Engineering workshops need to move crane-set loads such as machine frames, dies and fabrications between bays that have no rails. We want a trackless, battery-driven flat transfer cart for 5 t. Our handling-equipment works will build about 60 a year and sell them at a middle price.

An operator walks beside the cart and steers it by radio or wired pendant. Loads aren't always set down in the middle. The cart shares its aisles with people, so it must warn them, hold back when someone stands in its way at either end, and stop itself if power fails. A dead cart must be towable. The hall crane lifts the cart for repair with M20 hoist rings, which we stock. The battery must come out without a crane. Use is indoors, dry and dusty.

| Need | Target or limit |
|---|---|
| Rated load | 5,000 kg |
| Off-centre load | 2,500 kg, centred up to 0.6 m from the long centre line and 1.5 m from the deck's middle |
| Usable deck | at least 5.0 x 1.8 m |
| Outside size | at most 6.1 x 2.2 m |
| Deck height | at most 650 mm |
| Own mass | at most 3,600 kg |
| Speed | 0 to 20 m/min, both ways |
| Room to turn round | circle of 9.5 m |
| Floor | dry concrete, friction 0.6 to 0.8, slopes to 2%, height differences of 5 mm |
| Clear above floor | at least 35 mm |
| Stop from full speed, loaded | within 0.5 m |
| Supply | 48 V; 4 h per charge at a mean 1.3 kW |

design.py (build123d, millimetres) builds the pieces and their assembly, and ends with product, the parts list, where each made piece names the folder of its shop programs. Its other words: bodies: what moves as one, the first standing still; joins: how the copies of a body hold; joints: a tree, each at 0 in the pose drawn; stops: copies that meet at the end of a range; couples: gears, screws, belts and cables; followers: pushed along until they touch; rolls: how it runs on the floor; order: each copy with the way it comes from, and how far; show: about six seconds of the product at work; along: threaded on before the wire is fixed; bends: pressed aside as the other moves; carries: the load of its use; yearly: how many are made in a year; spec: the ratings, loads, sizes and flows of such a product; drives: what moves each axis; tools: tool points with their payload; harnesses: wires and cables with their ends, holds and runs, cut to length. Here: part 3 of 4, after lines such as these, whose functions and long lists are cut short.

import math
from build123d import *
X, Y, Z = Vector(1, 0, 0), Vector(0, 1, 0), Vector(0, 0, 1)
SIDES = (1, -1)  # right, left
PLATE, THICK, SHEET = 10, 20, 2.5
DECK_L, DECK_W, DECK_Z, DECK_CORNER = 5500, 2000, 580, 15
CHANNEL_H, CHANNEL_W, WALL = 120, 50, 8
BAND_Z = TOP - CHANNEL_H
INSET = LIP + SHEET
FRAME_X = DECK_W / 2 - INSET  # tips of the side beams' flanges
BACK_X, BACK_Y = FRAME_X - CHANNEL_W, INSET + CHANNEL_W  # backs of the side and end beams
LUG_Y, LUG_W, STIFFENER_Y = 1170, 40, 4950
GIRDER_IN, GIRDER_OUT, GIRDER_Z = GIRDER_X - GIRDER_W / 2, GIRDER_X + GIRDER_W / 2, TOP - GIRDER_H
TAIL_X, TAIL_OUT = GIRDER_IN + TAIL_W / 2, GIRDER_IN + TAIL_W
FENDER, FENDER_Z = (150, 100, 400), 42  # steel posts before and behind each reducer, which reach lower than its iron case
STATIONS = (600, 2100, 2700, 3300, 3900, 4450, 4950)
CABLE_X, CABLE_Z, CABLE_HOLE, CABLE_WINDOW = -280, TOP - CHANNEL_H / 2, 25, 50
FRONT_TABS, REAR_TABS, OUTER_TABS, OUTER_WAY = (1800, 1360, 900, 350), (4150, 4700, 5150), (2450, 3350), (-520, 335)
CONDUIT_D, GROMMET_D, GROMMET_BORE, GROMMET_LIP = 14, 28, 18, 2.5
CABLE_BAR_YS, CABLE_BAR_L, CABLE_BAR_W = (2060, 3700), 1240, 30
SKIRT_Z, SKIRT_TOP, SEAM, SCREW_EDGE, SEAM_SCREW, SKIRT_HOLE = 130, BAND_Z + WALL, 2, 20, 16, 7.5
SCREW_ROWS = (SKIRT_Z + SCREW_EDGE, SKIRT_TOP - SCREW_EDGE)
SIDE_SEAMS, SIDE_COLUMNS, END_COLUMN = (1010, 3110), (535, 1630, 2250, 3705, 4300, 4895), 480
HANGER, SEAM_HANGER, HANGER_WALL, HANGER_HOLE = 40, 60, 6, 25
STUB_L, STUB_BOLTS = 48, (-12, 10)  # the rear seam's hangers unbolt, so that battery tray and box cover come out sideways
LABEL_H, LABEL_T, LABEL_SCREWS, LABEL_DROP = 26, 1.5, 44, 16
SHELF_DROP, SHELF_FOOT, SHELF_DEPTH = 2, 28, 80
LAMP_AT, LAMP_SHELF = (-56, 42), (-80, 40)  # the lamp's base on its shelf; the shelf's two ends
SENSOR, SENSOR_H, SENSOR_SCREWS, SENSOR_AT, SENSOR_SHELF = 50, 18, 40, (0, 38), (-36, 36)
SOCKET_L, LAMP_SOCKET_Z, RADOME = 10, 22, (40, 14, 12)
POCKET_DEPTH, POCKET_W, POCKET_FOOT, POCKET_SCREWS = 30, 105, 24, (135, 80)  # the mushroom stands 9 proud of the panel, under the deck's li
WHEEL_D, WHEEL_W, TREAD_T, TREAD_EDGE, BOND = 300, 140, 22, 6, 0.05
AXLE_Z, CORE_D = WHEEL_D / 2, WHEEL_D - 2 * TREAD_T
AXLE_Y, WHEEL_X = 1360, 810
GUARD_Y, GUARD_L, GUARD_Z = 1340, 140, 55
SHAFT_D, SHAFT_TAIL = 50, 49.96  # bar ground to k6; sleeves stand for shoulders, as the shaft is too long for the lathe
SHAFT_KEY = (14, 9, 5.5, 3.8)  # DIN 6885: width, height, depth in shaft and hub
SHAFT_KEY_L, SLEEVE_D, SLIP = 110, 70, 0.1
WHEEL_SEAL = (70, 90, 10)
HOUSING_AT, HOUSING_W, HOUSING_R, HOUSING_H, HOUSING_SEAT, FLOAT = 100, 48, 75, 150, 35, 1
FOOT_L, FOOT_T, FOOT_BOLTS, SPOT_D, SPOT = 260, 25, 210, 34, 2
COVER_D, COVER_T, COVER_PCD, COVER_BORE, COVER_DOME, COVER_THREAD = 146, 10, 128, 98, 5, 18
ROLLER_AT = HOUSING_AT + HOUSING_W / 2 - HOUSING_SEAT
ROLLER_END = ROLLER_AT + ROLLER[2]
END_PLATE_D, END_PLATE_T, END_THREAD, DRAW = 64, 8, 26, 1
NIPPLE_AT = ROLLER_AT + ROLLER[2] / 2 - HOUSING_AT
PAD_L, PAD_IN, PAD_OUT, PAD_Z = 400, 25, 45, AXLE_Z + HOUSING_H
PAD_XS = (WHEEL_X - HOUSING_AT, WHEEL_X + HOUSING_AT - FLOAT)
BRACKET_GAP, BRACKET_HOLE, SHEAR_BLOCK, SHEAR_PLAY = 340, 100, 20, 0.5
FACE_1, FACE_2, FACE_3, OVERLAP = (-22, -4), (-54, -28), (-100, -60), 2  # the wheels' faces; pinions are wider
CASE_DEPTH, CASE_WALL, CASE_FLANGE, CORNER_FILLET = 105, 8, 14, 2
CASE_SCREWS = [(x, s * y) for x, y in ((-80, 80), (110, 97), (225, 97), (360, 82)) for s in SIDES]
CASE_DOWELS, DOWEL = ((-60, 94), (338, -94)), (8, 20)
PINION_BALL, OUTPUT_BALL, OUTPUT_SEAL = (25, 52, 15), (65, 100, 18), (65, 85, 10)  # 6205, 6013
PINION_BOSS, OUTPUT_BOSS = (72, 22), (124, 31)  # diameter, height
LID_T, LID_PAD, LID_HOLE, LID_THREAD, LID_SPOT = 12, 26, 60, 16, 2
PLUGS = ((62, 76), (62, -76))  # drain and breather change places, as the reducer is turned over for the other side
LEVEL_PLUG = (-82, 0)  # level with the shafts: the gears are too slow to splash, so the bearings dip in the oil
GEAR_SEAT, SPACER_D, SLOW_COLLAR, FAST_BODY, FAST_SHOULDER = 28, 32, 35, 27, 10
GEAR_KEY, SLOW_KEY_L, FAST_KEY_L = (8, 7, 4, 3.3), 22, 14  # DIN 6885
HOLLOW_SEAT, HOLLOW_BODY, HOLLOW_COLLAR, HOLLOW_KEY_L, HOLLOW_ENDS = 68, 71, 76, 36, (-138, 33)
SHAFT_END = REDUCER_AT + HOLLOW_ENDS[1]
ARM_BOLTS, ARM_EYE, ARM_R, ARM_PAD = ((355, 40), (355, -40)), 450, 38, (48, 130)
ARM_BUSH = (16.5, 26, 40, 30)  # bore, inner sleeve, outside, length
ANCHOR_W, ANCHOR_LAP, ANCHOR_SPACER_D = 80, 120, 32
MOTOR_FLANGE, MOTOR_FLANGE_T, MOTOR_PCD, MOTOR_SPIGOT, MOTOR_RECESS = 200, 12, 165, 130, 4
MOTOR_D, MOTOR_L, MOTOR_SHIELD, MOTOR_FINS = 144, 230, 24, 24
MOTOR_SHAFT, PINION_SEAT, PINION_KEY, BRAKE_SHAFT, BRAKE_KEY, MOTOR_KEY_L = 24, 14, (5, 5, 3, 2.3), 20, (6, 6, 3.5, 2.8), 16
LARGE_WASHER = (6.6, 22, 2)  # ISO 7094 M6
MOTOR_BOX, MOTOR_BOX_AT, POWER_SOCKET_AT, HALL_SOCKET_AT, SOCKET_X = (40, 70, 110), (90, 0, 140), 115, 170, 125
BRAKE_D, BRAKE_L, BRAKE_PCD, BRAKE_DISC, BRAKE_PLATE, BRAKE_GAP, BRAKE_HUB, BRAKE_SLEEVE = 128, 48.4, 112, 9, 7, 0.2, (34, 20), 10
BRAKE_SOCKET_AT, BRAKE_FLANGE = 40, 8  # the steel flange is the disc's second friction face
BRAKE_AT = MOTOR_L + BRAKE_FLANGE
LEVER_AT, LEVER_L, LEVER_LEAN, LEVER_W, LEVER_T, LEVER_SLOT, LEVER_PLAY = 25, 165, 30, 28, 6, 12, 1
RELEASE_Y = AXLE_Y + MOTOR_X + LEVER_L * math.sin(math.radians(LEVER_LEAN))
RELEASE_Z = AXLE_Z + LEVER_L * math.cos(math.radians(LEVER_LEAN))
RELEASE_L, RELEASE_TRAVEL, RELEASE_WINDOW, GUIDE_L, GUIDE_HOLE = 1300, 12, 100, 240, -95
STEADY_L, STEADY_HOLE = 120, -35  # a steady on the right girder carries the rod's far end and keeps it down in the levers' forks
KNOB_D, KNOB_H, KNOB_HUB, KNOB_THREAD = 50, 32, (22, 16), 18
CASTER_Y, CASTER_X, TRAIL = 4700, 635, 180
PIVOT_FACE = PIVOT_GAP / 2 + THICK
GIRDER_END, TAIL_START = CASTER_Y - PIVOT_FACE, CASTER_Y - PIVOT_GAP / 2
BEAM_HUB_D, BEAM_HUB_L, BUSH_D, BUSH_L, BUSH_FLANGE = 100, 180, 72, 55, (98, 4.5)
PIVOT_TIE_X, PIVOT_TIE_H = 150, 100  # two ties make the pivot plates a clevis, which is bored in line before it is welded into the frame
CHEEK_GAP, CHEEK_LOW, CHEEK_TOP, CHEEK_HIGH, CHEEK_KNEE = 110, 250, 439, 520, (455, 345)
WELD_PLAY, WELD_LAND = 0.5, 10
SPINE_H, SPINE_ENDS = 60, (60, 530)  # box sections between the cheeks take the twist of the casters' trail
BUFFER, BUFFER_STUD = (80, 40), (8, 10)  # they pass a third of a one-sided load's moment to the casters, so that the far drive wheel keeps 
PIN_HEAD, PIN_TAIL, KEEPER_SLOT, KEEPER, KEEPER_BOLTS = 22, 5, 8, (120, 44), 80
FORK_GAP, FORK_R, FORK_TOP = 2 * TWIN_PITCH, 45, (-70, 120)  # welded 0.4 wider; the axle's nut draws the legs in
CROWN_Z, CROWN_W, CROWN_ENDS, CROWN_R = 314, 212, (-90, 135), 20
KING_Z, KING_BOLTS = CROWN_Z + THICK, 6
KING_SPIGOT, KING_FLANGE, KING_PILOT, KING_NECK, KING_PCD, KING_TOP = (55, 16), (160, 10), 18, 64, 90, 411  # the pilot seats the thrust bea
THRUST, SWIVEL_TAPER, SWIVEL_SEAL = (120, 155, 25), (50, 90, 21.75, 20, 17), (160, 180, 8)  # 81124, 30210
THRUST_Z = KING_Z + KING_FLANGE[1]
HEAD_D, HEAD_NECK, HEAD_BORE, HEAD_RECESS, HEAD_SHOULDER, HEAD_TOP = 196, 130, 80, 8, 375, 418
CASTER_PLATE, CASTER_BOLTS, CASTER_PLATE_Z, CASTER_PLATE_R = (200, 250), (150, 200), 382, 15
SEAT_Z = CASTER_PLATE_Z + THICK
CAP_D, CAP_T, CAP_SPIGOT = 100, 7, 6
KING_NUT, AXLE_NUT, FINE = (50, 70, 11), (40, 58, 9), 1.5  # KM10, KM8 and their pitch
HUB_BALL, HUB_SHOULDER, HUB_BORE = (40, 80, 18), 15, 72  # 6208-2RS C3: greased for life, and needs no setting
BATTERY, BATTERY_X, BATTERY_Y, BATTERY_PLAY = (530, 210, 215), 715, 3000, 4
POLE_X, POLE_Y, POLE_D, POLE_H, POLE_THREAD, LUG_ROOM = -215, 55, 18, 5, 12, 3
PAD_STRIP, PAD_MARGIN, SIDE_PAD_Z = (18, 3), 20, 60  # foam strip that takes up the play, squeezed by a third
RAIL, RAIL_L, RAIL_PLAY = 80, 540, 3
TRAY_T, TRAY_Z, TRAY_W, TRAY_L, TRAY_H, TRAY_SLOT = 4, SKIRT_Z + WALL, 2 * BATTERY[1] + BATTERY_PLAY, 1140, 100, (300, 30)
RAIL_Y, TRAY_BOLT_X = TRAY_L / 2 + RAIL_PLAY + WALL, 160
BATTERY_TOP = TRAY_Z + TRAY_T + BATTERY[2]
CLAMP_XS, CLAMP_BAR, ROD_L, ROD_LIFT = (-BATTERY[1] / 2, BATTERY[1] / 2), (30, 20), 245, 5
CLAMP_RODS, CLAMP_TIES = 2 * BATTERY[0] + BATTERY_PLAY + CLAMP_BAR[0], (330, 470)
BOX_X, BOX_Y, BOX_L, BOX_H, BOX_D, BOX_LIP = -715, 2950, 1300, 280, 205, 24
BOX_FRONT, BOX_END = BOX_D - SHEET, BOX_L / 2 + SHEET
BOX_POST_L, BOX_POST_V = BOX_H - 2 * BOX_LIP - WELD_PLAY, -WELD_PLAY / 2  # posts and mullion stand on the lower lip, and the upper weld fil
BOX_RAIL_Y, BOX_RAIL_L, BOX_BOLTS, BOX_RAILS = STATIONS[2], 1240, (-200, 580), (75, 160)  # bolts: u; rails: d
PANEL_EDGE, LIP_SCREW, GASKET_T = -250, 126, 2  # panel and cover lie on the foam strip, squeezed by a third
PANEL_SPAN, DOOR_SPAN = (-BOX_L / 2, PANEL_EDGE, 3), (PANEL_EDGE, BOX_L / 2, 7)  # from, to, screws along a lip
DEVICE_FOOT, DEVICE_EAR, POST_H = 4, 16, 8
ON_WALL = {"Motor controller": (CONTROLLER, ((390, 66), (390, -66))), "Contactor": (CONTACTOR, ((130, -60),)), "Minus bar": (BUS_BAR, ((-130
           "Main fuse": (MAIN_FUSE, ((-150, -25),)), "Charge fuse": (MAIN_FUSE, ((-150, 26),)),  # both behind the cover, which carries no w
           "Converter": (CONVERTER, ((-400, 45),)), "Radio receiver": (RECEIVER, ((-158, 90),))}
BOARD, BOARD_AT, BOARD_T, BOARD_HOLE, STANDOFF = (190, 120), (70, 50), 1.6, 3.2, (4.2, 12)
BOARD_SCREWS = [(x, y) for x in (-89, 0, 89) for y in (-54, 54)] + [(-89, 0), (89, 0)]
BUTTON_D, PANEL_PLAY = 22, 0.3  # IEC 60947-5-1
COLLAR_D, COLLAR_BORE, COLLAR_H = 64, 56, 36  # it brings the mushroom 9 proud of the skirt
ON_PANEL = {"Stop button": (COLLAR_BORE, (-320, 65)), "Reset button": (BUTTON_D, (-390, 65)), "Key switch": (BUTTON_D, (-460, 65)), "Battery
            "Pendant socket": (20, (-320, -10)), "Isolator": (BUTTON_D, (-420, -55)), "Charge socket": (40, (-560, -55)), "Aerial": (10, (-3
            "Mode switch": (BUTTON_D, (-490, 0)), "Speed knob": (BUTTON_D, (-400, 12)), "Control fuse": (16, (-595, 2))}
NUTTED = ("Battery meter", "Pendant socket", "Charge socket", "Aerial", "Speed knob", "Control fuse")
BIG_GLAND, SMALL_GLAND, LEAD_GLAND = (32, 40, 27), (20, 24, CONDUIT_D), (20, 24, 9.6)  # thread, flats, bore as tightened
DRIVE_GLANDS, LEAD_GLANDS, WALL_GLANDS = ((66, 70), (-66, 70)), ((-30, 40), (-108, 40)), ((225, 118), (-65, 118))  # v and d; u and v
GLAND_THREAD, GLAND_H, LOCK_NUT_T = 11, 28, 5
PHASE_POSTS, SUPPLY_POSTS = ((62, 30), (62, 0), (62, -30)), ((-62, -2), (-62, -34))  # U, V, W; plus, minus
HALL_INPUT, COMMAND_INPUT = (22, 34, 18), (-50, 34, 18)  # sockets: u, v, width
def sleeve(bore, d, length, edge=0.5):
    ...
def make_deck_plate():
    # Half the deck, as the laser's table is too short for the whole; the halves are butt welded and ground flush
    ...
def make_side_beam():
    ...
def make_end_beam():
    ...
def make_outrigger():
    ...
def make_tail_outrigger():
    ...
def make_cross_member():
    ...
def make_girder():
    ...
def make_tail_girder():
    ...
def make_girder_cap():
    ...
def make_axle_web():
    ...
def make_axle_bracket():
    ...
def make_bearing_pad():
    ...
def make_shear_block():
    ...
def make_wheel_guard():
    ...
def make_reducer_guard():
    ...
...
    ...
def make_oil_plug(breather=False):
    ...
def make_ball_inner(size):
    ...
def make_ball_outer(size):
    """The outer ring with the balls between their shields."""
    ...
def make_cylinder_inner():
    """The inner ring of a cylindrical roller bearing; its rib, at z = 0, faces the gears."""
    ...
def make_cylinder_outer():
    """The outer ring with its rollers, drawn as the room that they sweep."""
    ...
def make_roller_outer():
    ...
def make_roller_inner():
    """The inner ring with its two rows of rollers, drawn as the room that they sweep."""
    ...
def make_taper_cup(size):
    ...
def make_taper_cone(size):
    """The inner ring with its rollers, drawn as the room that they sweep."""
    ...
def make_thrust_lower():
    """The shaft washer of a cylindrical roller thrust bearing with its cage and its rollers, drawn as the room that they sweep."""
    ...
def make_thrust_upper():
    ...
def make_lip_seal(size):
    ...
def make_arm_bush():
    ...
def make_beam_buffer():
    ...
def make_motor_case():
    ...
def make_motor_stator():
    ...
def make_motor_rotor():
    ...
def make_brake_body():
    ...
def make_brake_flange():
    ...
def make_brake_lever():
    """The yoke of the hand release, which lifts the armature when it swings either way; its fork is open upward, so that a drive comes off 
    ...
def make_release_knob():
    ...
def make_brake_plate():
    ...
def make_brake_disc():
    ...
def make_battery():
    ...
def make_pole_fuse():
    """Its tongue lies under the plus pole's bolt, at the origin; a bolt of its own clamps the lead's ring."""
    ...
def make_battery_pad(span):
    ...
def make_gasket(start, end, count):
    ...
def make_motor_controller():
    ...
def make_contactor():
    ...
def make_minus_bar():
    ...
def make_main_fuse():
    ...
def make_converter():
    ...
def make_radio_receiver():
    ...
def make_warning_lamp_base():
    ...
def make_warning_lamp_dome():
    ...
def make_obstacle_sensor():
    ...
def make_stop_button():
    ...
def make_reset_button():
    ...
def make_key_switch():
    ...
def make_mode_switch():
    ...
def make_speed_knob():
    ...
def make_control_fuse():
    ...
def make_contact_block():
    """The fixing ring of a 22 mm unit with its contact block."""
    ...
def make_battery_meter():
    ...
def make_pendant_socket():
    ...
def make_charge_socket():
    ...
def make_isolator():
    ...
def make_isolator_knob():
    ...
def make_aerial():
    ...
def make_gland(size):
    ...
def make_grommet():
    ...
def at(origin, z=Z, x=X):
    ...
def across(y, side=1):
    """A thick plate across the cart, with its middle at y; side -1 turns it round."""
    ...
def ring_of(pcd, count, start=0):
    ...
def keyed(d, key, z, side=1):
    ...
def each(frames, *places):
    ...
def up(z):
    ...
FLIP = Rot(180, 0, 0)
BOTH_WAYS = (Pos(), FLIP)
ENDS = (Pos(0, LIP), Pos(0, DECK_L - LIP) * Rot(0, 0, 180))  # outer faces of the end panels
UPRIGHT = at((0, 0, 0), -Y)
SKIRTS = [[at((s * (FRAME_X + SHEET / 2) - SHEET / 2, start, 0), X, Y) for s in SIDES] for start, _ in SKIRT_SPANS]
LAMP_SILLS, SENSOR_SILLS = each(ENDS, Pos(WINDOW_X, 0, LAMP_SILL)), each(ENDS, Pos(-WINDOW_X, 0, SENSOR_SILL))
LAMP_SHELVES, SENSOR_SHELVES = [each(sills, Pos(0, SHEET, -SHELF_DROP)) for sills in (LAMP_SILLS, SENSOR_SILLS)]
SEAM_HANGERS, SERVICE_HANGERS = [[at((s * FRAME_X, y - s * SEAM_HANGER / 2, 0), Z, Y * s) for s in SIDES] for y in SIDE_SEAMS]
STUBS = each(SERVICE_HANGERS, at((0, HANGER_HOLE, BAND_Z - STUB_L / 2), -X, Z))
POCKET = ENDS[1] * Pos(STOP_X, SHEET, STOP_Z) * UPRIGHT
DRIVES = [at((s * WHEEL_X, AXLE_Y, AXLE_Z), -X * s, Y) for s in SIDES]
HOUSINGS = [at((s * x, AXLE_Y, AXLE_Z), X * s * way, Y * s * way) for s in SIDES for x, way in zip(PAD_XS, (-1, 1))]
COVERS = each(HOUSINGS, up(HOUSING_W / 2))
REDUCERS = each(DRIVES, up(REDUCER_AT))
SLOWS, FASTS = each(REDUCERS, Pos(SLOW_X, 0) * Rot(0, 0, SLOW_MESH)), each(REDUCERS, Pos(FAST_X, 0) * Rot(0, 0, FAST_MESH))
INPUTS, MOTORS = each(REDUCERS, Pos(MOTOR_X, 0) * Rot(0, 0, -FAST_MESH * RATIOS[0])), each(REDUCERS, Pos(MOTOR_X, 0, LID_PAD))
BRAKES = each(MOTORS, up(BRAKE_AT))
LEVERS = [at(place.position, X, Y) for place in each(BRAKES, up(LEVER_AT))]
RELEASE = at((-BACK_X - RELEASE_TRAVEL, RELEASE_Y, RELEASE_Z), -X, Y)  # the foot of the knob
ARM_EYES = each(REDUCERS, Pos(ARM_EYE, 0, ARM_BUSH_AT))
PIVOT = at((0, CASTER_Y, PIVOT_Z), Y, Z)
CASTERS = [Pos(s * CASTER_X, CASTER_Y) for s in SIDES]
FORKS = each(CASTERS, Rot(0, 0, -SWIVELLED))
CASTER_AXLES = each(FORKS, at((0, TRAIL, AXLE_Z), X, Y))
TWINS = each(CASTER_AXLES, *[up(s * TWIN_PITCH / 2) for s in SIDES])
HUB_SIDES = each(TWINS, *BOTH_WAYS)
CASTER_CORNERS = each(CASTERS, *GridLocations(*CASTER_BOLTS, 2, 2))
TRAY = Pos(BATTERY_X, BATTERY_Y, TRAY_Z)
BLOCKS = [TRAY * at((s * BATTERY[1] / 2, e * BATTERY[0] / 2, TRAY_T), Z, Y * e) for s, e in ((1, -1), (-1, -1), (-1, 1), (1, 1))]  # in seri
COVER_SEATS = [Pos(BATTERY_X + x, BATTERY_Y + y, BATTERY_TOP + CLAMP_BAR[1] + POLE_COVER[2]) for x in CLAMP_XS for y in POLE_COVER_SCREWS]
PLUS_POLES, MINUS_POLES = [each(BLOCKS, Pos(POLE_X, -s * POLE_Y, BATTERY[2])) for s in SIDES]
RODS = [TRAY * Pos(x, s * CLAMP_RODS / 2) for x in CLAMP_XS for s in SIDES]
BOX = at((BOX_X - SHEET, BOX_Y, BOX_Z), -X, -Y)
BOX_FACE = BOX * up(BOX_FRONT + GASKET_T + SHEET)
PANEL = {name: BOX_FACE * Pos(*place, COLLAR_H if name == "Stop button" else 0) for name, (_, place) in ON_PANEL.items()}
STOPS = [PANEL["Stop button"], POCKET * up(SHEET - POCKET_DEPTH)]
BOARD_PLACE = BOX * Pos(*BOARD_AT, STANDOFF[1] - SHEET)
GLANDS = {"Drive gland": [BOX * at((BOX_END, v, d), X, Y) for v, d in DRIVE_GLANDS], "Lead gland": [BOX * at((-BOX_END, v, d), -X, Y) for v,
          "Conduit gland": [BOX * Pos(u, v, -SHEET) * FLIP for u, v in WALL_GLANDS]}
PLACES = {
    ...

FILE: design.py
    "Tail girder": [at((s * TAIL_X, TAIL_START, CABLE_Z), Y) for s in SIDES],
    "Cross member": [at((0, y - CHANNEL_W / 2, CABLE_Z), X, -Z) for y in STATIONS],
    "Outrigger": [at((s * (BACK_X + GIRDER_OUT) / 2, y - CHANNEL_W / 2, CABLE_Z), X, -Z) for s in SIDES for y in STATIONS[:-1]],
    "Tail outrigger": [at((s * (BACK_X + TAIL_OUT) / 2, STATIONS[-1] - CHANNEL_W / 2, CABLE_Z), X, -Z) for s in SIDES],
    "Axle web": [across(AXLE_Y + e * (BRACKET_GAP + THICK) / 2) for e in SIDES],
    "Axle bracket": [across(AXLE_Y + e * (BRACKET_GAP + THICK) / 2, s) for s in SIDES for e in SIDES],
    "Bearing pad": [at((s * x, AXLE_Y, PAD_Z), Z, X * s * way) for s in SIDES for x, way in zip(PAD_XS, (-1, 1))],
    "Shear block": [Pos(s * x, AXLE_Y + e * ((FOOT_L + SHEAR_BLOCK) / 2 + SHEAR_PLAY), PAD_Z - SHEAR_BLOCK) for s in SIDES for x in PAD_XS for e in SIDES],
    "Wheel guard": [at((s * (PAD_XS[1] + PAD_OUT + PLATE / 2) - PLATE / 2, GUARD_Y, GUARD_Z), X, Y) for s in SIDES],
    "Torque anchor": [at((s * (GIRDER_OUT + THICK / 2) - THICK / 2, AXLE_Y + ARM_EYE, AXLE_Z), X, Y) for s in SIDES],
    "Reducer guard": [Pos(s * (GIRDER_OUT + FENDER[0] / 2), AXLE_Y + y, FENDER_Z) for s in SIDES
                      for y in (-(BRACKET_GAP + FENDER[1]) / 2 - THICK, ARM_EYE + (ANCHOR_W + FENDER[1]) / 2 + WELD_LAND)],
    "Lifting lug": [at((s * (BACK_X + WALL), y, CABLE_Z), X * s, Z) for s in SIDES for y in (LUG_Y, DECK_L - LUG_Y)],
    "Beam stiffener": [at((s * (FRAME_X + BACK_X + WALL) / 2, STIFFENER_Y, CABLE_Z), Y) for s in SIDES],
    "Front pivot plate": [across(GIRDER_END + THICK / 2)],
    "Rear pivot plate": [across(CASTER_Y + PIVOT_FACE - THICK / 2)],
    "Pivot tie": [at((s * PIVOT_TIE_X, CASTER_Y, CABLE_Z), X * s, Y) for s in SIDES],
    "Hanger": [at((s * FRAME_X, y - s * HANGER_HOLE, 0), Z, Y * s) for s in SIDES for y in SIDE_COLUMNS] + each(ENDS, *[Pos(s * END_COLUMN - HANGER_HOLE, SHEET) for s in SIDES]),
    "Seam hanger": SEAM_HANGERS + each(ENDS, Pos(-SEAM_HANGER / 2, SHEET)),
    "Service hanger": SERVICE_HANGERS, "Hanger stub": STUBS, "Hanger bolt": each(STUBS, *[Pos(z, 0, -HANGER_WALL) * FLIP for z in STUB_BOLTS]),
    "Corner hanger": [Pos(x, y) * Rot(0, 0, a) for x, y, a in ((FRAME_X, INSET, 90), (FRAME_X, DECK_L - INSET, 180), (-FRAME_X, INSET, 0), (-FRAME_X, DECK_L - INSET, 270))],
    "Tray rail": [at((BATTERY_X, BATTERY_Y - e * RAIL_Y, SKIRT_Z), Z, X * e) for e in SIDES],
    "Tray post": [at((x, BATTERY_Y - e * RAIL_Y, (SKIRT_Z + BAND_Z) / 2), -Y * e, Z) for e in SIDES for x in (GIRDER_OUT + HANGER / 2, BATTERY_X + (RAIL_L - HANGER) / 2)],
    "Box rail": [at((BOX_X - SHEET - d, BOX_RAIL_Y, BAND_Z - THICK), Z, Y) for d in BOX_RAILS],
    "Cable tab": [Pos(-GIRDER_IN, y, CABLE_Z + CONDUIT_D / 2) for y in FRONT_TABS + REAR_TABS]
                 + [Pos(-GIRDER_OUT, y, OUTER_WAY[1] + CONDUIT_D / 2) * Rot(0, 0, 180) for y in OUTER_TABS],
    "Cable bar": [Pos(0, y, GIRDER_Z - PLATE) for y in CABLE_BAR_YS],
    "Grommet": [at((CABLE_X, y - CHANNEL_W / 2, CABLE_Z), Y) for y in STATIONS if not CABLE_BAR_YS[0] < y < CABLE_BAR_YS[1]],
    "Front skirt": SKIRTS[0], "Middle skirt": SKIRTS[1][:1], "Release skirt": SKIRTS[1][1:], "Rear skirt": SKIRTS[2][:1], "Control skirt": SKIRTS[2][1:],
    "Lamp panel": each(ENDS[:1], UPRIGHT * up(-SHEET)), "Stop panel": each(ENDS[1:], UPRIGHT * up(-SHEET)), "Sensor panel": each(ENDS, UPRIGHT * up(-SHEET)),
    "Skirt screw": [at((s * (FRAME_X + SHEET), y, z), X * s, Y) for s in SIDES for y in SIDE_SCREWS for z in SCREW_ROWS],
    "End screw": each(ENDS, *[Pos(s * x, 0, z) * UPRIGHT for s in SIDES for x in END_SCREWS for z in SCREW_ROWS]),
    "Lamp plate": each(LAMP_SILLS, UPRIGHT), "Sensor plate": each(SENSOR_SILLS, UPRIGHT),
    "Plate screw": each([sill for pair in zip(LAMP_SILLS, SENSOR_SILLS) for sill in pair], *[UPRIGHT * Pos(s * LABEL_SCREWS / 2, -LABEL_DROP, LABEL_T) for s in SIDES]),
    "Lamp shelf": LAMP_SHELVES, "Sensor shelf": SENSOR_SHELVES,
    "Warning lamp base": each(LAMP_SHELVES, Pos(*LAMP_AT)), "Warning lamp dome": each(LAMP_SHELVES, Pos(*LAMP_AT)),
    "Lamp screw": each(LAMP_SHELVES, *[Pos(*hole, -SHEET) * FLIP for hole in LAMP_HOLES]),
    "Obstacle sensor": each(SENSOR_SHELVES, Pos(*SENSOR_AT)),
    "Sensor screw": each(SENSOR_SHELVES, *[Pos(*hole, SENSOR_H) for hole in SENSOR_HOLES]),
    **{f"{name} shelf nut": each(shelves, *[at((s * LABEL_SCREWS / 2, SHEET, SHELF_DROP - LABEL_DROP), Y) for s in SIDES]) for name, shelves in (("Lamp", LAMP_SHELVES), ("Sensor", SENSOR_SHELVES))},
    "Sensor nut": each(SENSOR_SHELVES, *[Pos(*hole, -SHEET) * FLIP for hole in SENSOR_HOLES]),
    "Stop pocket": [POCKET], "Pocket nut": each([POCKET * up(-SHEET) * FLIP], *GridLocations(*POCKET_SCREWS, 2, 2)),
    "Pocket screw": each([POCKET * up(SHEET)], *GridLocations(*POCKET_SCREWS, 2, 2)),

    "Drive wheel core": DRIVES, "Drive tread": DRIVES, "Drive shaft": DRIVES,
    "Shaft key": each(DRIVES, *[keyed(SHAFT_D, SHAFT_KEY, z) for z in SHAFT_KEYS]),
    "Hub sleeve": each(each(DRIVES, *BOTH_WAYS), up(WHEEL_W / 2)),
    "Wheel bearing inner": each(each(DRIVES, *BOTH_WAYS), up(ROLLER_AT)), "Wheel bearing outer": each(each(DRIVES, *BOTH_WAYS), up(ROLLER_AT)),
    "Reducer sleeve": each(DRIVES, up(ROLLER_END)),
    "End plate": each(DRIVES, up(SHAFT_END), FLIP * up(ROLLER_END)),
    "End bolt": each(DRIVES, up(SHAFT_END + END_PLATE_T), FLIP * up(ROLLER_END + END_PLATE_T)),
    "Bearing housing": HOUSINGS, "Seal cover": COVERS[::2], "Blind cover": COVERS[1::2],
    "Housing seal": each(HOUSINGS, up(-HOUSING_W / 2)), "Cover seal": each(COVERS[::2], up(COVER_T) * FLIP),
    "Cover bolt": each(each(COVERS, up(COVER_T)), *ring_of(COVER_PCD, 4, 45)),
    "Housing nipple": each(HOUSINGS, at((HOUSING_R + 1, 0, NIPPLE_AT), X, Y)),
    "Foot washer": each(HOUSINGS, *[at((s * FOOT_BOLTS / 2, HOUSING_H - FOOT_T, 0), -Y) for s in SIDES]),
    "Foot bolt": each(HOUSINGS, *[at((s * FOOT_BOLTS / 2, HOUSING_H - FOOT_T - WASHER[2], 0), -Y) for s in SIDES]),

    "Reducer case": REDUCERS, "Reducer cover": REDUCERS, "Hollow shaft": REDUCERS, "Output gear": each(REDUCERS, Rot(0, 0, 180)),
    "Output key": each(REDUCERS, keyed(HOLLOW_SEAT, SHAFT_KEY, sum(FACE_3) / 2, -1)), "Output spacer": each(REDUCERS, up(-CASE_DEPTH)),
    **{f"Output bearing {ring}": each(REDUCERS, up(-CASE_DEPTH - OUTPUT_BALL[2]), Pos()) for ring in ("inner", "outer")},
    "Output seal": each(REDUCERS, up(1 - CASE_DEPTH - OUTPUT_BOSS[1]), up(OUTPUT_BOSS[1] - 1) * FLIP),
    "Slow pinion shaft": SLOWS, "Second gear": SLOWS, "Slow key": each(SLOWS, keyed(GEAR_SEAT, GEAR_KEY, sum(FACE_2) / 2)), "Slow spacer": each(SLOWS, up(FACE_2[1])),

    "Fast pinion shaft": FASTS, "First gear": FASTS, "Fast key": each(FASTS, keyed(GEAR_SEAT, GEAR_KEY, sum(FACE_1) / 2)), "Fast spacer": each(FASTS, up(FACE_1[1])),
    **{f"Slow bearing {ring}": each(SLOWS, up(-CASE_DEPTH) * FLIP, Pos()) for ring in ("inner", "outer")},
    **{f"Fast bearing {ring}": each(FASTS, up(-CASE_DEPTH - PINION_BALL[2]), Pos()) for ring in ("inner", "outer")},
    "Case dowel": each(REDUCERS, *[Pos(x, y, -DOWEL[1] / 2) for x, y in CASE_DOWELS]),
    "Case screw": each(REDUCERS, *[Pos(x, y, LID_T) for x, y in CASE_SCREWS]),
    "Drain plug": [frame * Pos(*place, LID_T) for frame, place in zip(REDUCERS, PLUGS)],
    "Breather": [frame * Pos(*place, LID_T) for frame, place in zip(REDUCERS, PLUGS[::-1])],
    "Level plug": each(REDUCERS, Pos(*LEVEL_PLUG, LID_T)),
    "Torque arm": each(REDUCERS, up(ARM_AT)), "Arm bolt": each(REDUCERS, *[Pos(x, y, ARM_AT) * FLIP for x, y in ARM_BOLTS]),
    "Arm bush": ARM_EYES, "Anchor spacer": each(ARM_EYES, up(ARM_BUSH[3])), "Anchor washer": each(ARM_EYES, FLIP), "Anchor bolt": each(ARM_EYES, FLIP * up(WASHER[2])),
    "Motor case": MOTORS, "Motor stator": MOTORS, "Motor rotor": each(INPUTS, up(LID_PAD)), "Motor pinion": INPUTS,
    "Pinion key": each(INPUTS, keyed(PINION_SEAT, PINION_KEY, sum(PINION_1) / 2)),
    "Pinion washer": each(INPUTS, up(PINION_1[0]) * FLIP), "Pinion screw": each(INPUTS, up(PINION_1[0] - LARGE_WASHER[2]) * FLIP),
    "Motor screw": each(each(MOTORS, up(MOTOR_FLANGE_T)), *ring_of(MOTOR_PCD, 4, 45)),
    "Brake flange": each(MOTORS, up(MOTOR_L)), "Brake body": BRAKES, "Brake plate": BRAKES, "Brake lever": LEVERS, "Brake disc": each(INPUTS, up(LID_PAD + BRAKE_AT)),
    "Brake key": each(INPUTS, keyed(BRAKE_SHAFT, BRAKE_KEY, LID_PAD + BRAKE_AT + BRAKE_HUB[1] / 2)),
    "Brake screw": each(each(BRAKES, up(BRAKE_L)), *ring_of(BRAKE_PCD, 3, 60)),
    "Release guide": [at((-BACK_X, RELEASE_Y, RELEASE_Z - GUIDE_HOLE), X, Z)], "Release rod": [RELEASE * up(KNOB_THREAD)], "Release knob": [RELEASE],
    "Release steady": [at((GIRDER_IN - THICK, RELEASE_Y, RELEASE_Z - STEADY_HOLE), X, Z)],
    "Release nut": [at((THICK - BACK_X, RELEASE_Y, RELEASE_Z), X, Y)]
                   + [at((lever.position.X - LEVER_T / 2 - LEVER_PLAY, RELEASE_Y, RELEASE_Z), -X, Y) for lever in LEVERS[::-1]],

    "Beam cheek": [across(CASTER_Y + s * (CHEEK_GAP + THICK) / 2) for s in SIDES],
    "Beam hub": [PIVOT * up(-BEAM_HUB_L / 2)], "Pivot bush": each(each([PIVOT], *BOTH_WAYS), up(BEAM_HUB_L / 2)),
    "Beam plate": [Pos(0, CASTER_Y, CHEEK_LOW - PLATE)],
    "Beam spine": [at((s * SPINE_ENDS[0], CASTER_Y, BAND_Z - BUFFER[1] - SPINE_H / 2), X * s, Y * s) for s in SIDES],
    "Beam buffer": [Pos(s * TAIL_X, CASTER_Y, BAND_Z - BUFFER[1]) for s in SIDES],
    "Seat plate": each(CASTERS, up(SEAT_Z)),
    "Pivot pin": [PIVOT], "Pivot nipple": [PIVOT * up(PIVOT_FACE + PIN_HEAD)],
    "Keeper plate": [at((0, CASTER_Y + PIVOT_FACE, KEEPER_Z), Y)],
    "Keeper bolt": [at((s * KEEPER_BOLTS / 2, CASTER_Y + PIVOT_FACE + PLATE, KEEPER_Z), Y) for s in SIDES],

    "Caster plate": each(CASTERS, up(CASTER_PLATE_Z)), "Swivel head": CASTERS,
    "Caster bolt": each(CASTER_CORNERS, up(SEAT_Z + THICK)), "Caster nut": each(CASTER_CORNERS, up(CASTER_PLATE_Z) * FLIP),
    "Swivel cap": each(CASTERS, up(HEAD_TOP)), "Swivel nipple": each(CASTERS, up(HEAD_TOP + CAP_T)),
    "Swivel seal": each(CASTERS, up(THRUST_Z - SWIVEL_SEAL[2])),
    "Thrust bearing lower": each(CASTERS, up(THRUST_Z)), "Thrust bearing upper": each(CASTERS, up(THRUST_Z)),
    "Swivel bearing cup": each(CASTERS, up(HEAD_SHOULDER)), "Swivel bearing cone": each(CASTERS, up(HEAD_SHOULDER)),
    "King pin": FORKS, "King nut": each(FORKS, up(KING_NUT_Z)), "King bolt": each(each(FORKS, *ring_of(KING_PCD, KING_BOLTS)), up(CROWN_Z) * FLIP),
    "Fork crown": each(FORKS, up(CROWN_Z)), "Fork leg": each(CASTER_AXLES, up(FORK_GAP / 2), up(-FORK_HALF)),
    "Caster axle": CASTER_AXLES, "Axle nut": each(CASTER_AXLES, up(FORK_HALF)),
    "Axle sleeve": each(HUB_SIDES, up(HUB_SHOULDER + HUB_BALL[2])), "Distance tube": each(TWINS, up(-HUB_SHOULDER)),
    **{f"Hub bearing {ring}": each(HUB_SIDES, up(HUB_SHOULDER)) for ring in ("inner", "outer")},
    "Caster wheel core": TWINS, "Caster tread": TWINS,

    "Battery tray": [TRAY], "Tray bolt": [TRAY * Pos(TRAY_BOLT_X, s * CLAMP_RODS / 2, -WALL) * FLIP for s in SIDES],
    "Battery": BLOCKS, "Pole bolt": each(PLUS_POLES + MINUS_POLES, up(POLE_H + LUG_ROOM)),
    "Pole fuse": PLUS_POLES[-1:], "Pole cover": [Pos(BATTERY_X, BATTERY_Y, BATTERY_TOP + CLAMP_BAR[1])],
    "Pole cover washer": COVER_SEATS, "Pole cover screw": each(COVER_SEATS, up(LARGE_WASHER[2])),
    "Side pad": [TRAY * at((s * TRAY_W / 2, 0, SIDE_PAD_Z), -X * s, Y) for s in SIDES],
    "End pad": [TRAY * at((0, s * (CLAMP_RODS - CLAMP_BAR[0]) / 2, TRAY_T + THICK - PAD_STRIP[0] / 2), -Y * s) for s in SIDES],
    "Clamp bar": [at((BATTERY_X + x, BATTERY_Y, BATTERY_TOP), Z, Y) for x in CLAMP_XS],
    "Battery stop": [TRAY * Pos(0, s * CLAMP_RODS / 2, TRAY_T) for s in SIDES], "Clamp rod": each(RODS, up(ROD_L + TRAY_T + ROD_LIFT)),
    "Rod nut": each(RODS, up(TRAY_T + THICK)), "Clamp nut": each(RODS, up(BATTERY_TOP - TRAY_Z + CLAMP_BAR[1])),

    "Control box": [BOX], "Front gland plate": [BOX * at((BOX_L / 2, 0, 0), X, Y)], "Rear gland plate": [BOX * at((-BOX_END, 0, 0), X, Y)],
    "Box screw": [BOX * at((u, BOX_H / 2 - SHEET, d), -Y) for u, d in BOX_HANGS],
    "Box post": [BOX * Pos(s * (BOX_L - BOX_LIP) / 2, BOX_POST_V, BOX_FRONT - SHEET) for s in SIDES], "Box mullion": [BOX * Pos(PANEL_EDGE, BOX_POST_V, BOX_FRONT - SHEET)],
    "Control panel": [BOX_FACE * up(-SHEET)], "Box cover": [BOX_FACE * up(-SHEET)], "Panel gasket": [BOX * up(BOX_FRONT)], "Cover gasket": [BOX * up(BOX_FRONT)],
    "Panel screw": [BOX_FACE * Pos(u, v) for u, v in PANEL_SCREWS], "Cover screw": [BOX_FACE * Pos(u, v) for u, v in DOOR_SCREWS],
    "Stop collar": [PANEL["Stop button"] * up(-COLLAR_H)],
    **{name: [BOX * Pos(*place) for place in places] for name, (_, places) in ON_WALL.items()},
    "Wall nut": [BOX * Pos(u, v, -SHEET) * FLIP for u, v in WALL_SCREWS],
    "Lip nut": [BOX * Pos(u, v, BOX_FRONT - SHEET) * FLIP for u, v in PANEL_SCREWS + DOOR_SCREWS],
    "Unit screw": [BOX * Pos(u, v, DEVICE_FOOT) for u, v in WALL_SCREWS],
    "Logic board": [BOARD_PLACE], "Standoff": [BOARD_PLACE * Pos(x, y, -STANDOFF[1]) for x, y in BOARD_SCREWS],
    "Board screw": [BOARD_PLACE * Pos(x, y, BOARD_T) for x, y in BOARD_SCREWS],
    **{name: [place] for name, place in PANEL.items()}, "Stop button": STOPS, "Stop contacts": STOPS,
    "Reset contacts": [PANEL["Reset button"]], "Key contacts": [PANEL["Key switch"]], "Mode contacts": [PANEL["Mode switch"]], "Isolator knob": [PANEL["Isolator"]],
    **{f"{name} nut": [PANEL[name] * up(-SHEET) * FLIP] for name in NUTTED},
    **GLANDS, **{f"{name} nut": each(places, up(-SHEET) * FLIP) for name, places in GLANDS.items()},
}


def placed(name, piece):
    return [place * piece for place in PLACES[name]]


if __name__ == "__main__":
    assembly = Compound(children=[
        *placed("Deck plate", make_deck_plate()),  # Deck plate
        *placed("Side beam", make_side_beam()),  # Side beam
        *placed("End beam", make_end_beam()),  # End beam
        *placed("Girder", make_girder()),  # Girder
        *placed("Girder cap", make_girder_cap()),  # Girder cap
        *placed("Tail girder", make_tail_girder()),  # Tail girder
        *placed("Cross member", make_cross_member()),  # Cross member
        *placed("Outrigger", make_outrigger()),  # Outrigger
        *placed("Tail outrigger", make_tail_outrigger()),  # Tail outrigger
        *placed("Axle web", make_axle_web()),  # Axle web
        *placed("Axle bracket", make_axle_bracket()),  # Axle bracket
        *placed("Bearing pad", make_bearing_pad()),  # Bearing pad
        *placed("Shear block", make_shear_block()),  # Shear block
        *placed("Wheel guard", make_wheel_guard()),  # Wheel guard
        *placed("Reducer guard", make_reducer_guard()),  # Reducer guard
        *placed("Torque anchor", make_torque_anchor()),  # Torque anchor
        *placed("Lifting lug", make_lifting_lug()),  # Lifting lug
        *placed("Beam stiffener", make_beam_stiffener()),  # Beam stiffener
        *placed("Front pivot plate", make_front_pivot_plate()),  # Front pivot plate
        *placed("Rear pivot plate", make_rear_pivot_plate()),  # Rear pivot plate
        *placed("Pivot tie", make_pivot_tie()),  # Pivot tie
        *placed("Hanger", make_hanger()),  # Hanger
        *placed("Seam hanger", make_seam_hanger()),  # Seam hanger
        *placed("Service hanger", make_service_hanger()),  # Service hanger
        *placed("Hanger stub", make_hanger_stub()),  # Hanger stub
        *placed("Hanger bolt", make_hex_bolt(8, 16)),  # Hanger bolt
        *placed("Corner hanger", make_corner_hanger()),  # Corner hanger
        *placed("Tray rail", make_tray_rail()),  # Tray rail
        *placed("Tray post", make_tray_post()),  # Tray post
        *placed("Box rail", make_box_rail()),  # Box rail
        *placed("Cable tab", make_cable_tab()),  # Cable tab
        *placed("Cable bar", make_cable_bar()),  # Cable bar
        *placed("Grommet", make_grommet()),  # Grommet
        *placed("Front skirt", make_front_skirt()),  # Front skirt
        *placed("Middle skirt", make_middle_skirt()),  # Middle skirt
        *placed("Release skirt", make_release_skirt()),  # Release skirt
        *placed("Rear skirt", make_rear_skirt()),  # Rear skirt
        *placed("Control skirt", make_control_skirt()),  # Control skirt
        *placed("Lamp panel", make_lamp_panel()),  # Lamp panel
        *placed("Stop panel", make_stop_panel()),  # Stop panel
        *placed("Sensor panel", make_sensor_panel()),  # Sensor panel
        *placed("Skirt screw", make_button_screw(6, 10)),  # Skirt screw
        *placed("End screw", make_button_screw(6, 10)),  # End screw
        *placed("Lamp plate", make_lamp_plate()),  # Lamp plate
        *placed("Sensor plate", make_sensor_plate()),  # Sensor plate
        *placed("Plate screw", make_button_screw(4, 10)),  # Plate screw
        *placed("Lamp shelf", make_lamp_shelf()),  # Lamp shelf
        *placed("Sensor shelf", make_sensor_shelf()),  # Sensor shelf
        *placed("Warning lamp base", make_warning_lamp_base()),  # Warning lamp base
        *placed("Warning lamp dome", make_warning_lamp_dome()),  # Warning lamp dome
        *placed("Lamp screw", make_button_screw(4, 12)),  # Lamp screw
        *placed("Obstacle sensor", make_obstacle_sensor()),  # Obstacle sensor
        *placed("Sensor screw", make_button_screw(4, 25)),  # Sensor screw
        *placed("Lamp shelf nut", make_clinch_nut()),  # Lamp shelf nut
        *placed("Sensor shelf nut", make_clinch_nut()),  # Sensor shelf nut
        *placed("Sensor nut", make_clinch_nut()),  # Sensor nut
        *placed("Stop pocket", make_stop_pocket()),  # Stop pocket
        *placed("Pocket nut", make_clinch_nut()),  # Pocket nut
        *placed("Pocket screw", make_button_screw(4, 8)),  # Pocket screw
        *placed("Drive wheel core", make_drive_wheel_core()),  # Drive wheel core
        *placed("Drive tread", make_drive_tread()),  # Drive tread
        *placed("Drive shaft", make_drive_shaft()),  # Drive shaft
        *placed("Shaft key", make_key(SHAFT_KEY, SHAFT_KEY_L)),  # Shaft key
        *placed("Hub sleeve", make_hub_sleeve()),  # Hub sleeve
        *placed("Wheel bearing inner", make_roller_inner()),  # Wheel bearing inner
        *placed("Wheel bearing outer", make_roller_outer()),  # Wheel bearing outer
        *placed("Reducer sleeve", make_reducer_sleeve()),  # Reducer sleeve
        *placed("End plate", make_end_plate()),  # End plate
        *placed("End bolt", make_hex_bolt(12, 30)),  # End bolt
        *placed("Bearing housing", make_bearing_housing()),  # Bearing housing
        *placed("Seal cover", make_seal_cover()),  # Seal cover
        *placed("Blind cover", make_blind_cover()),  # Blind cover
        *placed("Housing seal", make_lip_seal(WHEEL_SEAL)),  # Housing seal
        *placed("Cover seal", make_lip_seal(WHEEL_SEAL)),  # Cover seal
        *placed("Cover bolt", make_hex_bolt(8, 25)),  # Cover bolt
        *placed("Housing nipple", make_grease_nipple(6)),  # Housing nipple
        *placed("Foot washer", make_washer()),  # Foot washer
        *placed("Foot bolt", make_hex_bolt(16, 50)),  # Foot bolt
        *placed("Reducer case", make_reducer_case()),  # Reducer case
        *placed("Reducer cover", make_reducer_cover()),  # Reducer cover
        *placed("Hollow shaft", make_hollow_shaft()),  # Hollow shaft
        *placed("Output gear", make_output_gear()),  # Output gear
        *placed("Output key", make_key(SHAFT_KEY, HOLLOW_KEY_L)),  # Output key
        *placed("Output spacer", make_output_spacer()),  # Output spacer
        *placed("Output bearing inner", make_ball_inner(OUTPUT_BALL)),  # Output bearing inner
        *placed("Output bearing outer", make_ball_outer(OUTPUT_BALL)),  # Output bearing outer
        *placed("Output seal", make_lip_seal(OUTPUT_SEAL)),  # Output seal
        *placed("Slow pinion shaft", make_slow_pinion_shaft()),  # Slow pinion shaft
        *placed("Second gear", make_second_gear()),  # Second gear
        *placed("Slow key", make_key(GEAR_KEY, SLOW_KEY_L)),  # Slow key
        *placed("Slow spacer", make_slow_spacer()),  # Slow spacer
        *placed("Fast pinion shaft", make_fast_pinion_shaft()),  # Fast pinion shaft
        *placed("First gear", make_first_gear()),  # First gear
        *placed("Fast key", make_key(GEAR_KEY, FAST_KEY_L)),  # Fast key
        *placed("Fast spacer", make_fast_spacer()),  # Fast spacer
        *placed("Slow bearing inner", make_cylinder_inner()),  # Slow bearing inner
        *placed("Slow bearing outer", make_cylinder_outer()),  # Slow bearing outer
        *placed("Fast bearing inner", make_ball_inner(PINION_BALL)),  # Fast bearing inner
        *placed("Fast bearing outer", make_ball_outer(PINION_BALL)),  # Fast bearing outer
        *placed("Case dowel", make_dowel()),  # Case dowel
        *placed("Case screw", make_cap_screw(8, 25)),  # Case screw
        *placed("Drain plug", make_oil_plug()),  # Drain plug
        *placed("Level plug", make_oil_plug()),  # Level plug
        *placed("Breather", make_oil_plug(breather=True)),  # Breather
        *placed("Torque arm", make_torque_arm()),  # Torque arm
        *placed("Arm bolt", make_hex_bolt(12, 35)),  # Arm bolt
        *placed("Arm bush", make_arm_bush()),  # Arm bush
        *placed("Anchor spacer", make_anchor_spacer()),  # Anchor spacer
        *placed("Anchor washer", make_washer()),  # Anchor washer
        *placed("Anchor bolt", make_hex_bolt(16, 90)),  # Anchor bolt
        *placed("Motor case", make_motor_case()),  # Motor case
        *placed("Motor stator", make_motor_stator()),  # Motor stator
        *placed("Motor rotor", make_motor_rotor()),  # Motor rotor
        *placed("Motor pinion", make_motor_pinion()),  # Motor pinion
        *placed("Pinion key", make_key(PINION_KEY, MOTOR_KEY_L)),  # Pinion key
        *placed("Pinion washer", sleeve(*LARGE_WASHER, edge=0)),  # Pinion washer
        *placed("Pinion screw", make_cap_screw(6, 16)),  # Pinion screw
        *placed("Motor screw", make_cap_screw(10, 25)),  # Motor screw
        *placed("Brake flange", make_brake_flange()),  # Brake flange
        *placed("Brake body", make_brake_body()),  # Brake body
        *placed("Brake plate", make_brake_plate()),  # Brake plate
        *placed("Brake lever", make_brake_lever()),  # Brake lever
        *placed("Brake disc", make_brake_disc()),  # Brake disc
        *placed("Brake key", make_key(BRAKE_KEY, MOTOR_KEY_L)),  # Brake key
        *placed("Brake screw", make_cap_screw(6, 70)),  # Brake screw
        *placed("Release guide", make_release_guide()),  # Release guide
        *placed("Release steady", make_release_steady()),  # Release steady
        *placed("Release rod", shank(10, RELEASE_L)),  # Release rod
        *placed("Release knob", make_release_knob()),  # Release knob
        *placed("Release nut", make_nylon_nut(10)),  # Release nut
        *placed("Beam cheek", make_beam_cheek()),  # Beam cheek
        *placed("Beam hub", make_beam_hub()),  # Beam hub
        *placed("Pivot bush", make_pivot_bush()),  # Pivot bush
        *placed("Beam plate", make_beam_plate()),  # Beam plate
        *placed("Beam spine", make_beam_spine()),  # Beam spine
        *placed("Beam buffer", make_beam_buffer()),  # Beam buffer
        *placed("Seat plate", make_caster_plate()),  # Seat plate
        *placed("Pivot pin", make_pivot_pin()),  # Pivot pin
        *placed("Pivot nipple", make_grease_nipple(10)),  # Pivot nipple
        *placed("Keeper plate", make_keeper_plate()),  # Keeper plate
        *placed("Keeper bolt", make_hex_bolt(12, 30)),  # Keeper bolt
        *placed("Caster plate", make_caster_plate()),  # Caster plate
        *placed("Swivel head", make_swivel_head()),  # Swivel head
        *placed("Caster bolt", make_hex_bolt(16, 65)),  # Caster bolt
        *placed("Caster nut", make_nylon_nut(16)),  # Caster nut
        *placed("Swivel cap", make_swivel_cap()),  # Swivel cap
        *placed("Swivel nipple", make_grease_nipple(6)),  # Swivel nipple
        *placed("Swivel seal", make_lip_seal(SWIVEL_SEAL)),  # Swivel seal
        *placed("Thrust bearing lower", make_thrust_lower()),  # Thrust bearing lower
        *placed("Thrust bearing upper", make_thrust_upper()),  # Thrust bearing upper
        *placed("Swivel bearing cup", make_taper_cup(SWIVEL_TAPER)),  # Swivel bearing cup
        *placed("Swivel bearing cone", make_taper_cone(SWIVEL_TAPER)),  # Swivel bearing cone
        *placed("King pin", make_king_pin()),  # King pin
        *placed("King nut", make_slotted_nut(KING_NUT)),  # King nut
        *placed("King bolt", make_hex_bolt(12, 35)),  # King bolt
        *placed("Fork crown", make_fork_crown()),  # Fork crown
        *placed("Fork leg", make_fork_leg()),  # Fork leg
        *placed("Caster axle", make_caster_axle()),  # Caster axle
        *placed("Axle nut", make_slotted_nut(AXLE_NUT)),  # Axle nut
        *placed("Axle sleeve", make_axle_sleeve()),  # Axle sleeve
        *placed("Distance tube", make_distance_tube()),  # Distance tube
        *placed("Hub bearing inner", make_ball_inner(HUB_BALL)),  # Hub bearing inner
        *placed("Hub bearing outer", make_ball_outer(HUB_BALL)),  # Hub bearing outer
        *placed("Caster wheel core", make_caster_wheel_core()),  # Caster wheel core
        *placed("Caster tread", make_caster_tread()),  # Caster tread
        *placed("Battery tray", make_battery_tray()),  # Battery tray
        *placed("Tray bolt", make_hex_bolt(10, 30)),  # Tray bolt
        *placed("Battery", make_battery()),  # Battery
        *placed("Pole fuse", make_pole_fuse()),  # Pole fuse
        *placed("Pole bolt", make_hex_bolt(8, 16)),  # Pole bolt
        *placed("Pole cover", make_pole_cover()),  # Pole cover
        *placed("Pole cover washer", sleeve(*LARGE_WASHER, edge=0)),  # Pole cover washer
        *placed("Pole cover screw", make_button_screw(6, 16)),  # Pole cover screw
        *placed("Side pad", make_battery_pad(2 * BATTERY[0])),  # Side pad
        *placed("End pad", make_battery_pad(TRAY_W)),  # End pad
        *placed("Clamp bar", make_clamp_bar()),  # Clamp bar
        *placed("Battery stop", make_battery_stop()),  # Battery stop
        *placed("Clamp rod", shank(10, ROD_L)),  # Clamp rod
        *placed("Rod nut", make_nut(10)),  # Rod nut
        *placed("Clamp nut", make_nylon_nut(10)),  # Clamp nut
        *placed("Control box", make_control_box()),  # Control box
        *placed("Front gland plate", make_front_gland_plate()),  # Front gland plate
        *placed("Rear gland plate", make_rear_gland_plate()),  # Rear gland plate
        *placed("Box post", make_box_post()),  # Box post
        *placed("Box mullion", make_box_mullion()),  # Box mullion
        *placed("Box screw", make_hex_bolt(8, 16)),  # Box screw
        *placed("Control panel", make_control_panel()),  # Control panel
        *placed("Box cover", make_box_cover()),  # Box cover
        *placed("Stop collar", make_stop_collar()),  # Stop collar
        *placed("Panel gasket", make_gasket(*PANEL_SPAN)),  # Panel gasket
        *placed("Cover gasket", make_gasket(*DOOR_SPAN)),  # Cover gasket
        *placed("Panel screw", make_button_screw(4, 10)),  # Panel screw
        *placed("Cover screw", make_button_screw(4, 10)),  # Cover screw
        *placed("Motor controller", make_motor_controller()),  # Motor controller
        *placed("Contactor", make_contactor()),  # Contactor
        *placed("Minus bar", make_minus_bar()),  # Minus bar
        *placed("Main fuse", make_main_fuse()),  # Main fuse
        *placed("Charge fuse", make_main_fuse()),  # Charge fuse
        *placed("Converter", make_converter()),  # Converter
        *placed("Radio receiver", make_radio_receiver()),  # Radio receiver
        *placed("Control fuse", make_control_fuse()),  # Control fuse
        *placed("Wall nut", make_clinch_nut()),  # Wall nut
        *placed("Lip nut", make_clinch_nut()),  # Lip nut
        *placed("Unit screw", make_button_screw(4, 10)),  # Unit screw
        *placed("Logic board", make_logic_board()),  # Logic board
        *placed("Standoff", sleeve(3, *STANDOFF, edge=0)),  # Standoff
        *placed("Board screw", make_button_screw(3, 6)),  # Board screw
        *placed("Stop button", make_stop_button()),  # Stop button
        *placed("Reset button", make_reset_button()),  # Reset button
        *placed("Key switch", make_key_switch()),  # Key switch
        *placed("Battery meter", make_battery_meter()),  # Battery meter
        *placed("Pendant socket", make_pendant_socket()),  # Pendant socket
        *placed("Isolator", make_isolator()),  # Isolator
        *placed("Charge socket", make_charge_socket()),  # Charge socket
        *placed("Aerial", make_aerial()),  # Aerial
        *placed("Mode switch", make_mode_switch()),  # Mode switch
        *placed("Speed knob", make_speed_knob()),  # Speed knob
        *placed("Stop contacts", make_contact_block()),  # Stop contacts
        *placed("Reset contacts", make_contact_block()),  # Reset contacts
        *placed("Key contacts", make_contact_block()),  # Key contacts
        *placed("Mode contacts", make_contact_block()),  # Mode contacts
        *placed("Isolator knob", make_isolator_knob()),  # Isolator knob
        *placed("Battery meter nut", make_lock_nut(ON_PANEL["Battery meter"][0])),  # Battery meter nut
        *placed("Pendant socket nut", make_lock_nut(ON_PANEL["Pendant socket"][0])),  # Pendant socket nut
        *placed("Charge socket nut", make_lock_nut(ON_PANEL["Charge socket"][0])),  # Charge socket nut
        *placed("Aerial nut", make_lock_nut(ON_PANEL["Aerial"][0])),  # Aerial nut
        *placed("Speed knob nut", make_lock_nut(BUTTON_D)),  # Speed knob nut
        *placed("Control fuse nut", make_lock_nut(ON_PANEL["Control fuse"][0])),  # Control fuse nut
        *placed("Drive gland", make_gland(BIG_GLAND)),  # Drive gland
        *placed("Lead gland", make_gland(LEAD_GLAND)),  # Lead gland
        *placed("Conduit gland", make_gland(SMALL_GLAND)),  # Conduit gland
        *placed("Drive gland nut", make_lock_nut(BIG_GLAND[0])),  # Drive gland nut
        *placed("Lead gland nut", make_lock_nut(LEAD_GLAND[0])),  # Lead gland nut
        *placed("Conduit gland nut", make_lock_nut(SMALL_GLAND[0])),  # Conduit gland nut
    ])

# Wiring
# 48 V, 72 A without end and 144 A for seconds: four 12 V blocks > pole fuse 160 A > battery plug > main fuse 125 A > isolator > contactor 200 A > two controllers
# (each limited to 72 A); back by the minus bar. The frame carries no current.
# 48 V, 25 A: isolator > charge fuse 32 A > charge socket, and control fuse 5 A > battery meter, and key switch > converter (2 A). The isolator leaves nothing live on the panel.
# 24 V, 3.5 A: converter > logic board (fuse 5 A), which makes its own 5 V.
# Motors: 36 A, 72 A peak, each from its controller by three 10 mm2 wires; its Hall sensors by a screened cable; its brake (1.25 A) from a switch on the board; all in one conduit.
# Lamps and radars: the board's switch and inputs, by the front and rear conduits. A radar's output is on while its field is clear, so a broken wire bars travel that way.
# Radio and pendant share the board's four command inputs; the panel's knob sets the speed from 0 to 20 m/min.
# Stop loop, plus side: fuse 0.5 A on the board > panel button > charge interlock > rear button > mode switch > the radio's stop relay or the pendant's stop button > the coils of two force-guided relays;
# minus side: back through the second contact of both buttons. The relays' contacts in series feed the contactor's coil and both brakes, and the reset button
# pulls them in only through their own and the contactor's break contacts. The chosen unit takes its command contacts' 24 V from the loop, so that the other is dead.
# The processor watches both sides, has its own switches in the coils' returns, and won't start after a reset that was held down, or if a trial push finds the brakes released by hand.
U, V, D = -Y, Z, -X  # the control box's axes
TRAVEL = ("FWD", "REV", "LEFT", "RIGHT")

SOCKETS = {  # on the logic board: x, y, turn, nets
    "supply": (-78, -36, 90, ("+24V_IN", "GND")),
    "radio": (-78, 27, 90, ("+24V", "GND", *TRAVEL, "RADIO", "RADIO_OK")),
    "panel": (-38, -47, 0, ("LOOP0", "LOOP1", "RETURN1", "GND", "LOOP1", "LOOP2", "ARMED", "START", "LOOP3", "RADIO", *TRAVEL, "PENDANT_OK")),
    "coil": (20, -47, 0, ("SAFE", "COIL", "READY", "ARMED")),
    "right brake": (78, -8, 90, ("SAFE", "BRAKE_R")),
    "left brake": (66, -47, 0, ("SAFE", "BRAKE_L")),
    "right command": (78, 27, 90, ("GND", "SPEED_R", "DIR_R", "RUN_R", "TACHO_R")),
    "left command": (78, -30, 90, ("GND", "SPEED_L", "DIR_L", "RUN_L", "TACHO_L")),
    "front": (64, 47, 0, ("+24V", "LAMP", "+24V", "GND", "EYE_F")),
    "rear": (-53, 47, 0, ("+24V", "LAMP", "+24V", "GND", "EYE_R", "LOOP2", "LOOP3", "RETURN2", "RETURN1")),
    "knob": (-20, 47, 0, ("+5V", "KNOB", "GND")),
}
COLOURS = ("brown", "blue", "black", "white", "grey", "violet", "orange", "yellow", "pink")
PLUS, MINUS, THIN = "25 mm2 flex red", "25 mm2 flex black", "0.5 mm2 flex"
BRANCH_PLUS, BRANCH_MINUS = "6 mm2 flex red", "6 mm2 flex black"
PACK_A, MOTOR_A, CHARGE_A, CONTROL_A, BRAKE_A = 72, 36, 25, 2, 1.25
LEAD_D, DRIVE_CONDUIT_D, LUG_T = 9, BIG_GLAND[2], 1.5
BATTERY_PLUG = [690, CABLE_BAR_YS[1], 290]
BOX_WIRED = "Board screw-1"


def in_box(u, v, d):
    return (BOX * Pos(u, v, d)).position


def on_unit(name, place, by, out=D, k=0, lift=0, **more):
    """An end on a post or socket of a unit on the back wall."""
    size, places = ON_WALL[name]
    return {"on": f"{name}-{k + 1}", "by": by, "at": in_box(places[k][0] + place[0], places[k][1] + place[1], size[2] + POST_H + lift), "out": out, "row": D if by.startswith("ring") else V, **more}


def on_panel(copy, name, depth, by, du=0, dv=0, out=-D, **more):
    """An end on the back of a unit in the control panel."""
    return {"on": f"{copy}-1", "by": by, "at": (PANEL[name] * Pos(du, dv, -depth)).position, "out": out, "row": -D if by.startswith("ring") else V, **more}


def on_board(socket):
    return {"board": "Logic board-1", "ref": f"J{list(SOCKETS).index(socket) + 1}", "keyed": "coding pins"}


def on_pole(copy, place, out):
    return {"on": copy, "by": "ring M8", "at": (place * up(POLE_H)).position, "out": out.normalized(), "row": Z}


def battery_link(k):
    way = MINUS_POLES[k + 1].position - PLUS_POLES[k].position
    return lead(f"Battery link {k + 1}", f"+{12 * (k + 1)}V_CELLS", PLUS, PACK_A, on_pole(f"Battery-{k + 1}", PLUS_POLES[k], way), on_pole(f"Battery-{k + 2}", MINUS_POLES[k + 1], -way), 80, after="Clamp nut-1")


def in_gland(name, k):
    return {"by": f"{name}-{k + 1}", "at": (GLANDS[name][k] * up((GLAND_H - GLAND_THREAD) / 2)).position, "along": Plane(GLANDS[name][k]).z_dir}


def on_bar(k, x, d, edge=0):
    """A tie that holds a bundle under a cable bar, or against its front (-1) or rear (1) edge."""
    return {"tie": f"Cable bar-{k + 1}", "at": [x, CABLE_BAR_YS[k] + edge * (CABLE_BAR_W + d) / 2, GIRDER_Z - d / 2 - (1 if edge else PLATE)], "along": X}


def on_tab(y):
    x, z = OUTER_WAY if y in OUTER_TABS else (CABLE_X, CABLE_Z)
    return {"tie": f"Cable tab-{(FRONT_TABS + REAR_TABS + OUTER_TABS).index(y) + 1}", "at": [x, y, z], "along": Y}


def fork(point, along):
    return {"at": point, "along": along}


def lead(name, net, wire, amps, start, end, *way, after=BOX_WIRED):
    """One wire with a terminal at each end."""
    return {"name": name, "after": after, "ends": {"a": start, "b": end}, "runs": [["a", *way, "b"]], "wires": [[net, "a.1", "b.1", wire, amps]]}


def jumper(name, socket, end, size, amps, *way):
    """A socket of the board wired pin for pin to a unit."""
    return {"name": name, "after": BOX_WIRED, "ends": {"a": on_board(socket), "b": end}, "runs": [{"via": ["a", *way, "b"], "cover": "spiral"}],
            "wires": [[net, f"a.{pin}", f"b.{pin}", f"{size} {COLOURS[pin - 1]}", amps] for pin, net in enumerate(SOCKETS[socket][3], 1)]}


def drive_harness(k, side, holds, *runs):
    def on_motor(by, z):
        return {"on": f"Motor case-{k + 1}", "by": by, "at": (MOTORS[k] * Pos(SOCKET_X, 0, z)).position, "out": Y, "row": Z}

    brake = SOCKETS[f"{side} brake"][3]
    return {"name": f"{side.title()} drive", "after": "Box screw-1",
            "ends": {**{phase: on_unit("Motor controller", post, "ring M6", U, k, after=BOX_WIRED) for phase, post in zip("UVW", PHASE_POSTS)},
                     "hall": on_unit("Motor controller", HALL_INPUT, "Micro-Fit 5", k=k), "board": on_board(f"{side} brake"),
                     "motor": on_motor("M40 4", POWER_SOCKET_AT), "sensors": on_motor("M12 5", HALL_SOCKET_AT),
                     "brake": {"on": f"Brake body-{k + 1}", "by": "M8 4", "at": (BRAKES[k] * Pos(BRAKE_D / 2 + SOCKET_L, 0, BRAKE_SOCKET_AT)).position, "out": Y, "row": Z}},
            "holds": {"gland": in_gland("Drive gland", k), "split": fork(in_box(575, *DRIVE_GLANDS[k]), U), **holds}, "runs": list(runs),
            "wires": [[f"{side.upper()}_{phase}", f"{phase}.1", f"motor.{pin}", f"10 mm2 flex {colour}", MOTOR_A] for pin, (phase, colour) in enumerate(zip("UVW", ("brown", "black", "grey")), 1)]
                     + [[net, f"board.{pin}", f"brake.{pin}", f"{THIN} {COLOURS[pin - 1]}", BRAKE_A] for pin, net in enumerate(brake, 1)],
            "cables": [{"kind": "5x0.25 screened cable", "d": 5.7, "from": "hall", "to": "sensors",
                        "cores": [[f"{side.upper()}_{net}", str(pin), str(pin), COLOURS[pin - 1], 0.02] for pin, net in enumerate(("HALL_5V", "HALL_GND", "HALL_A", "HALL_B", "HALL_C"), 1)]}]}
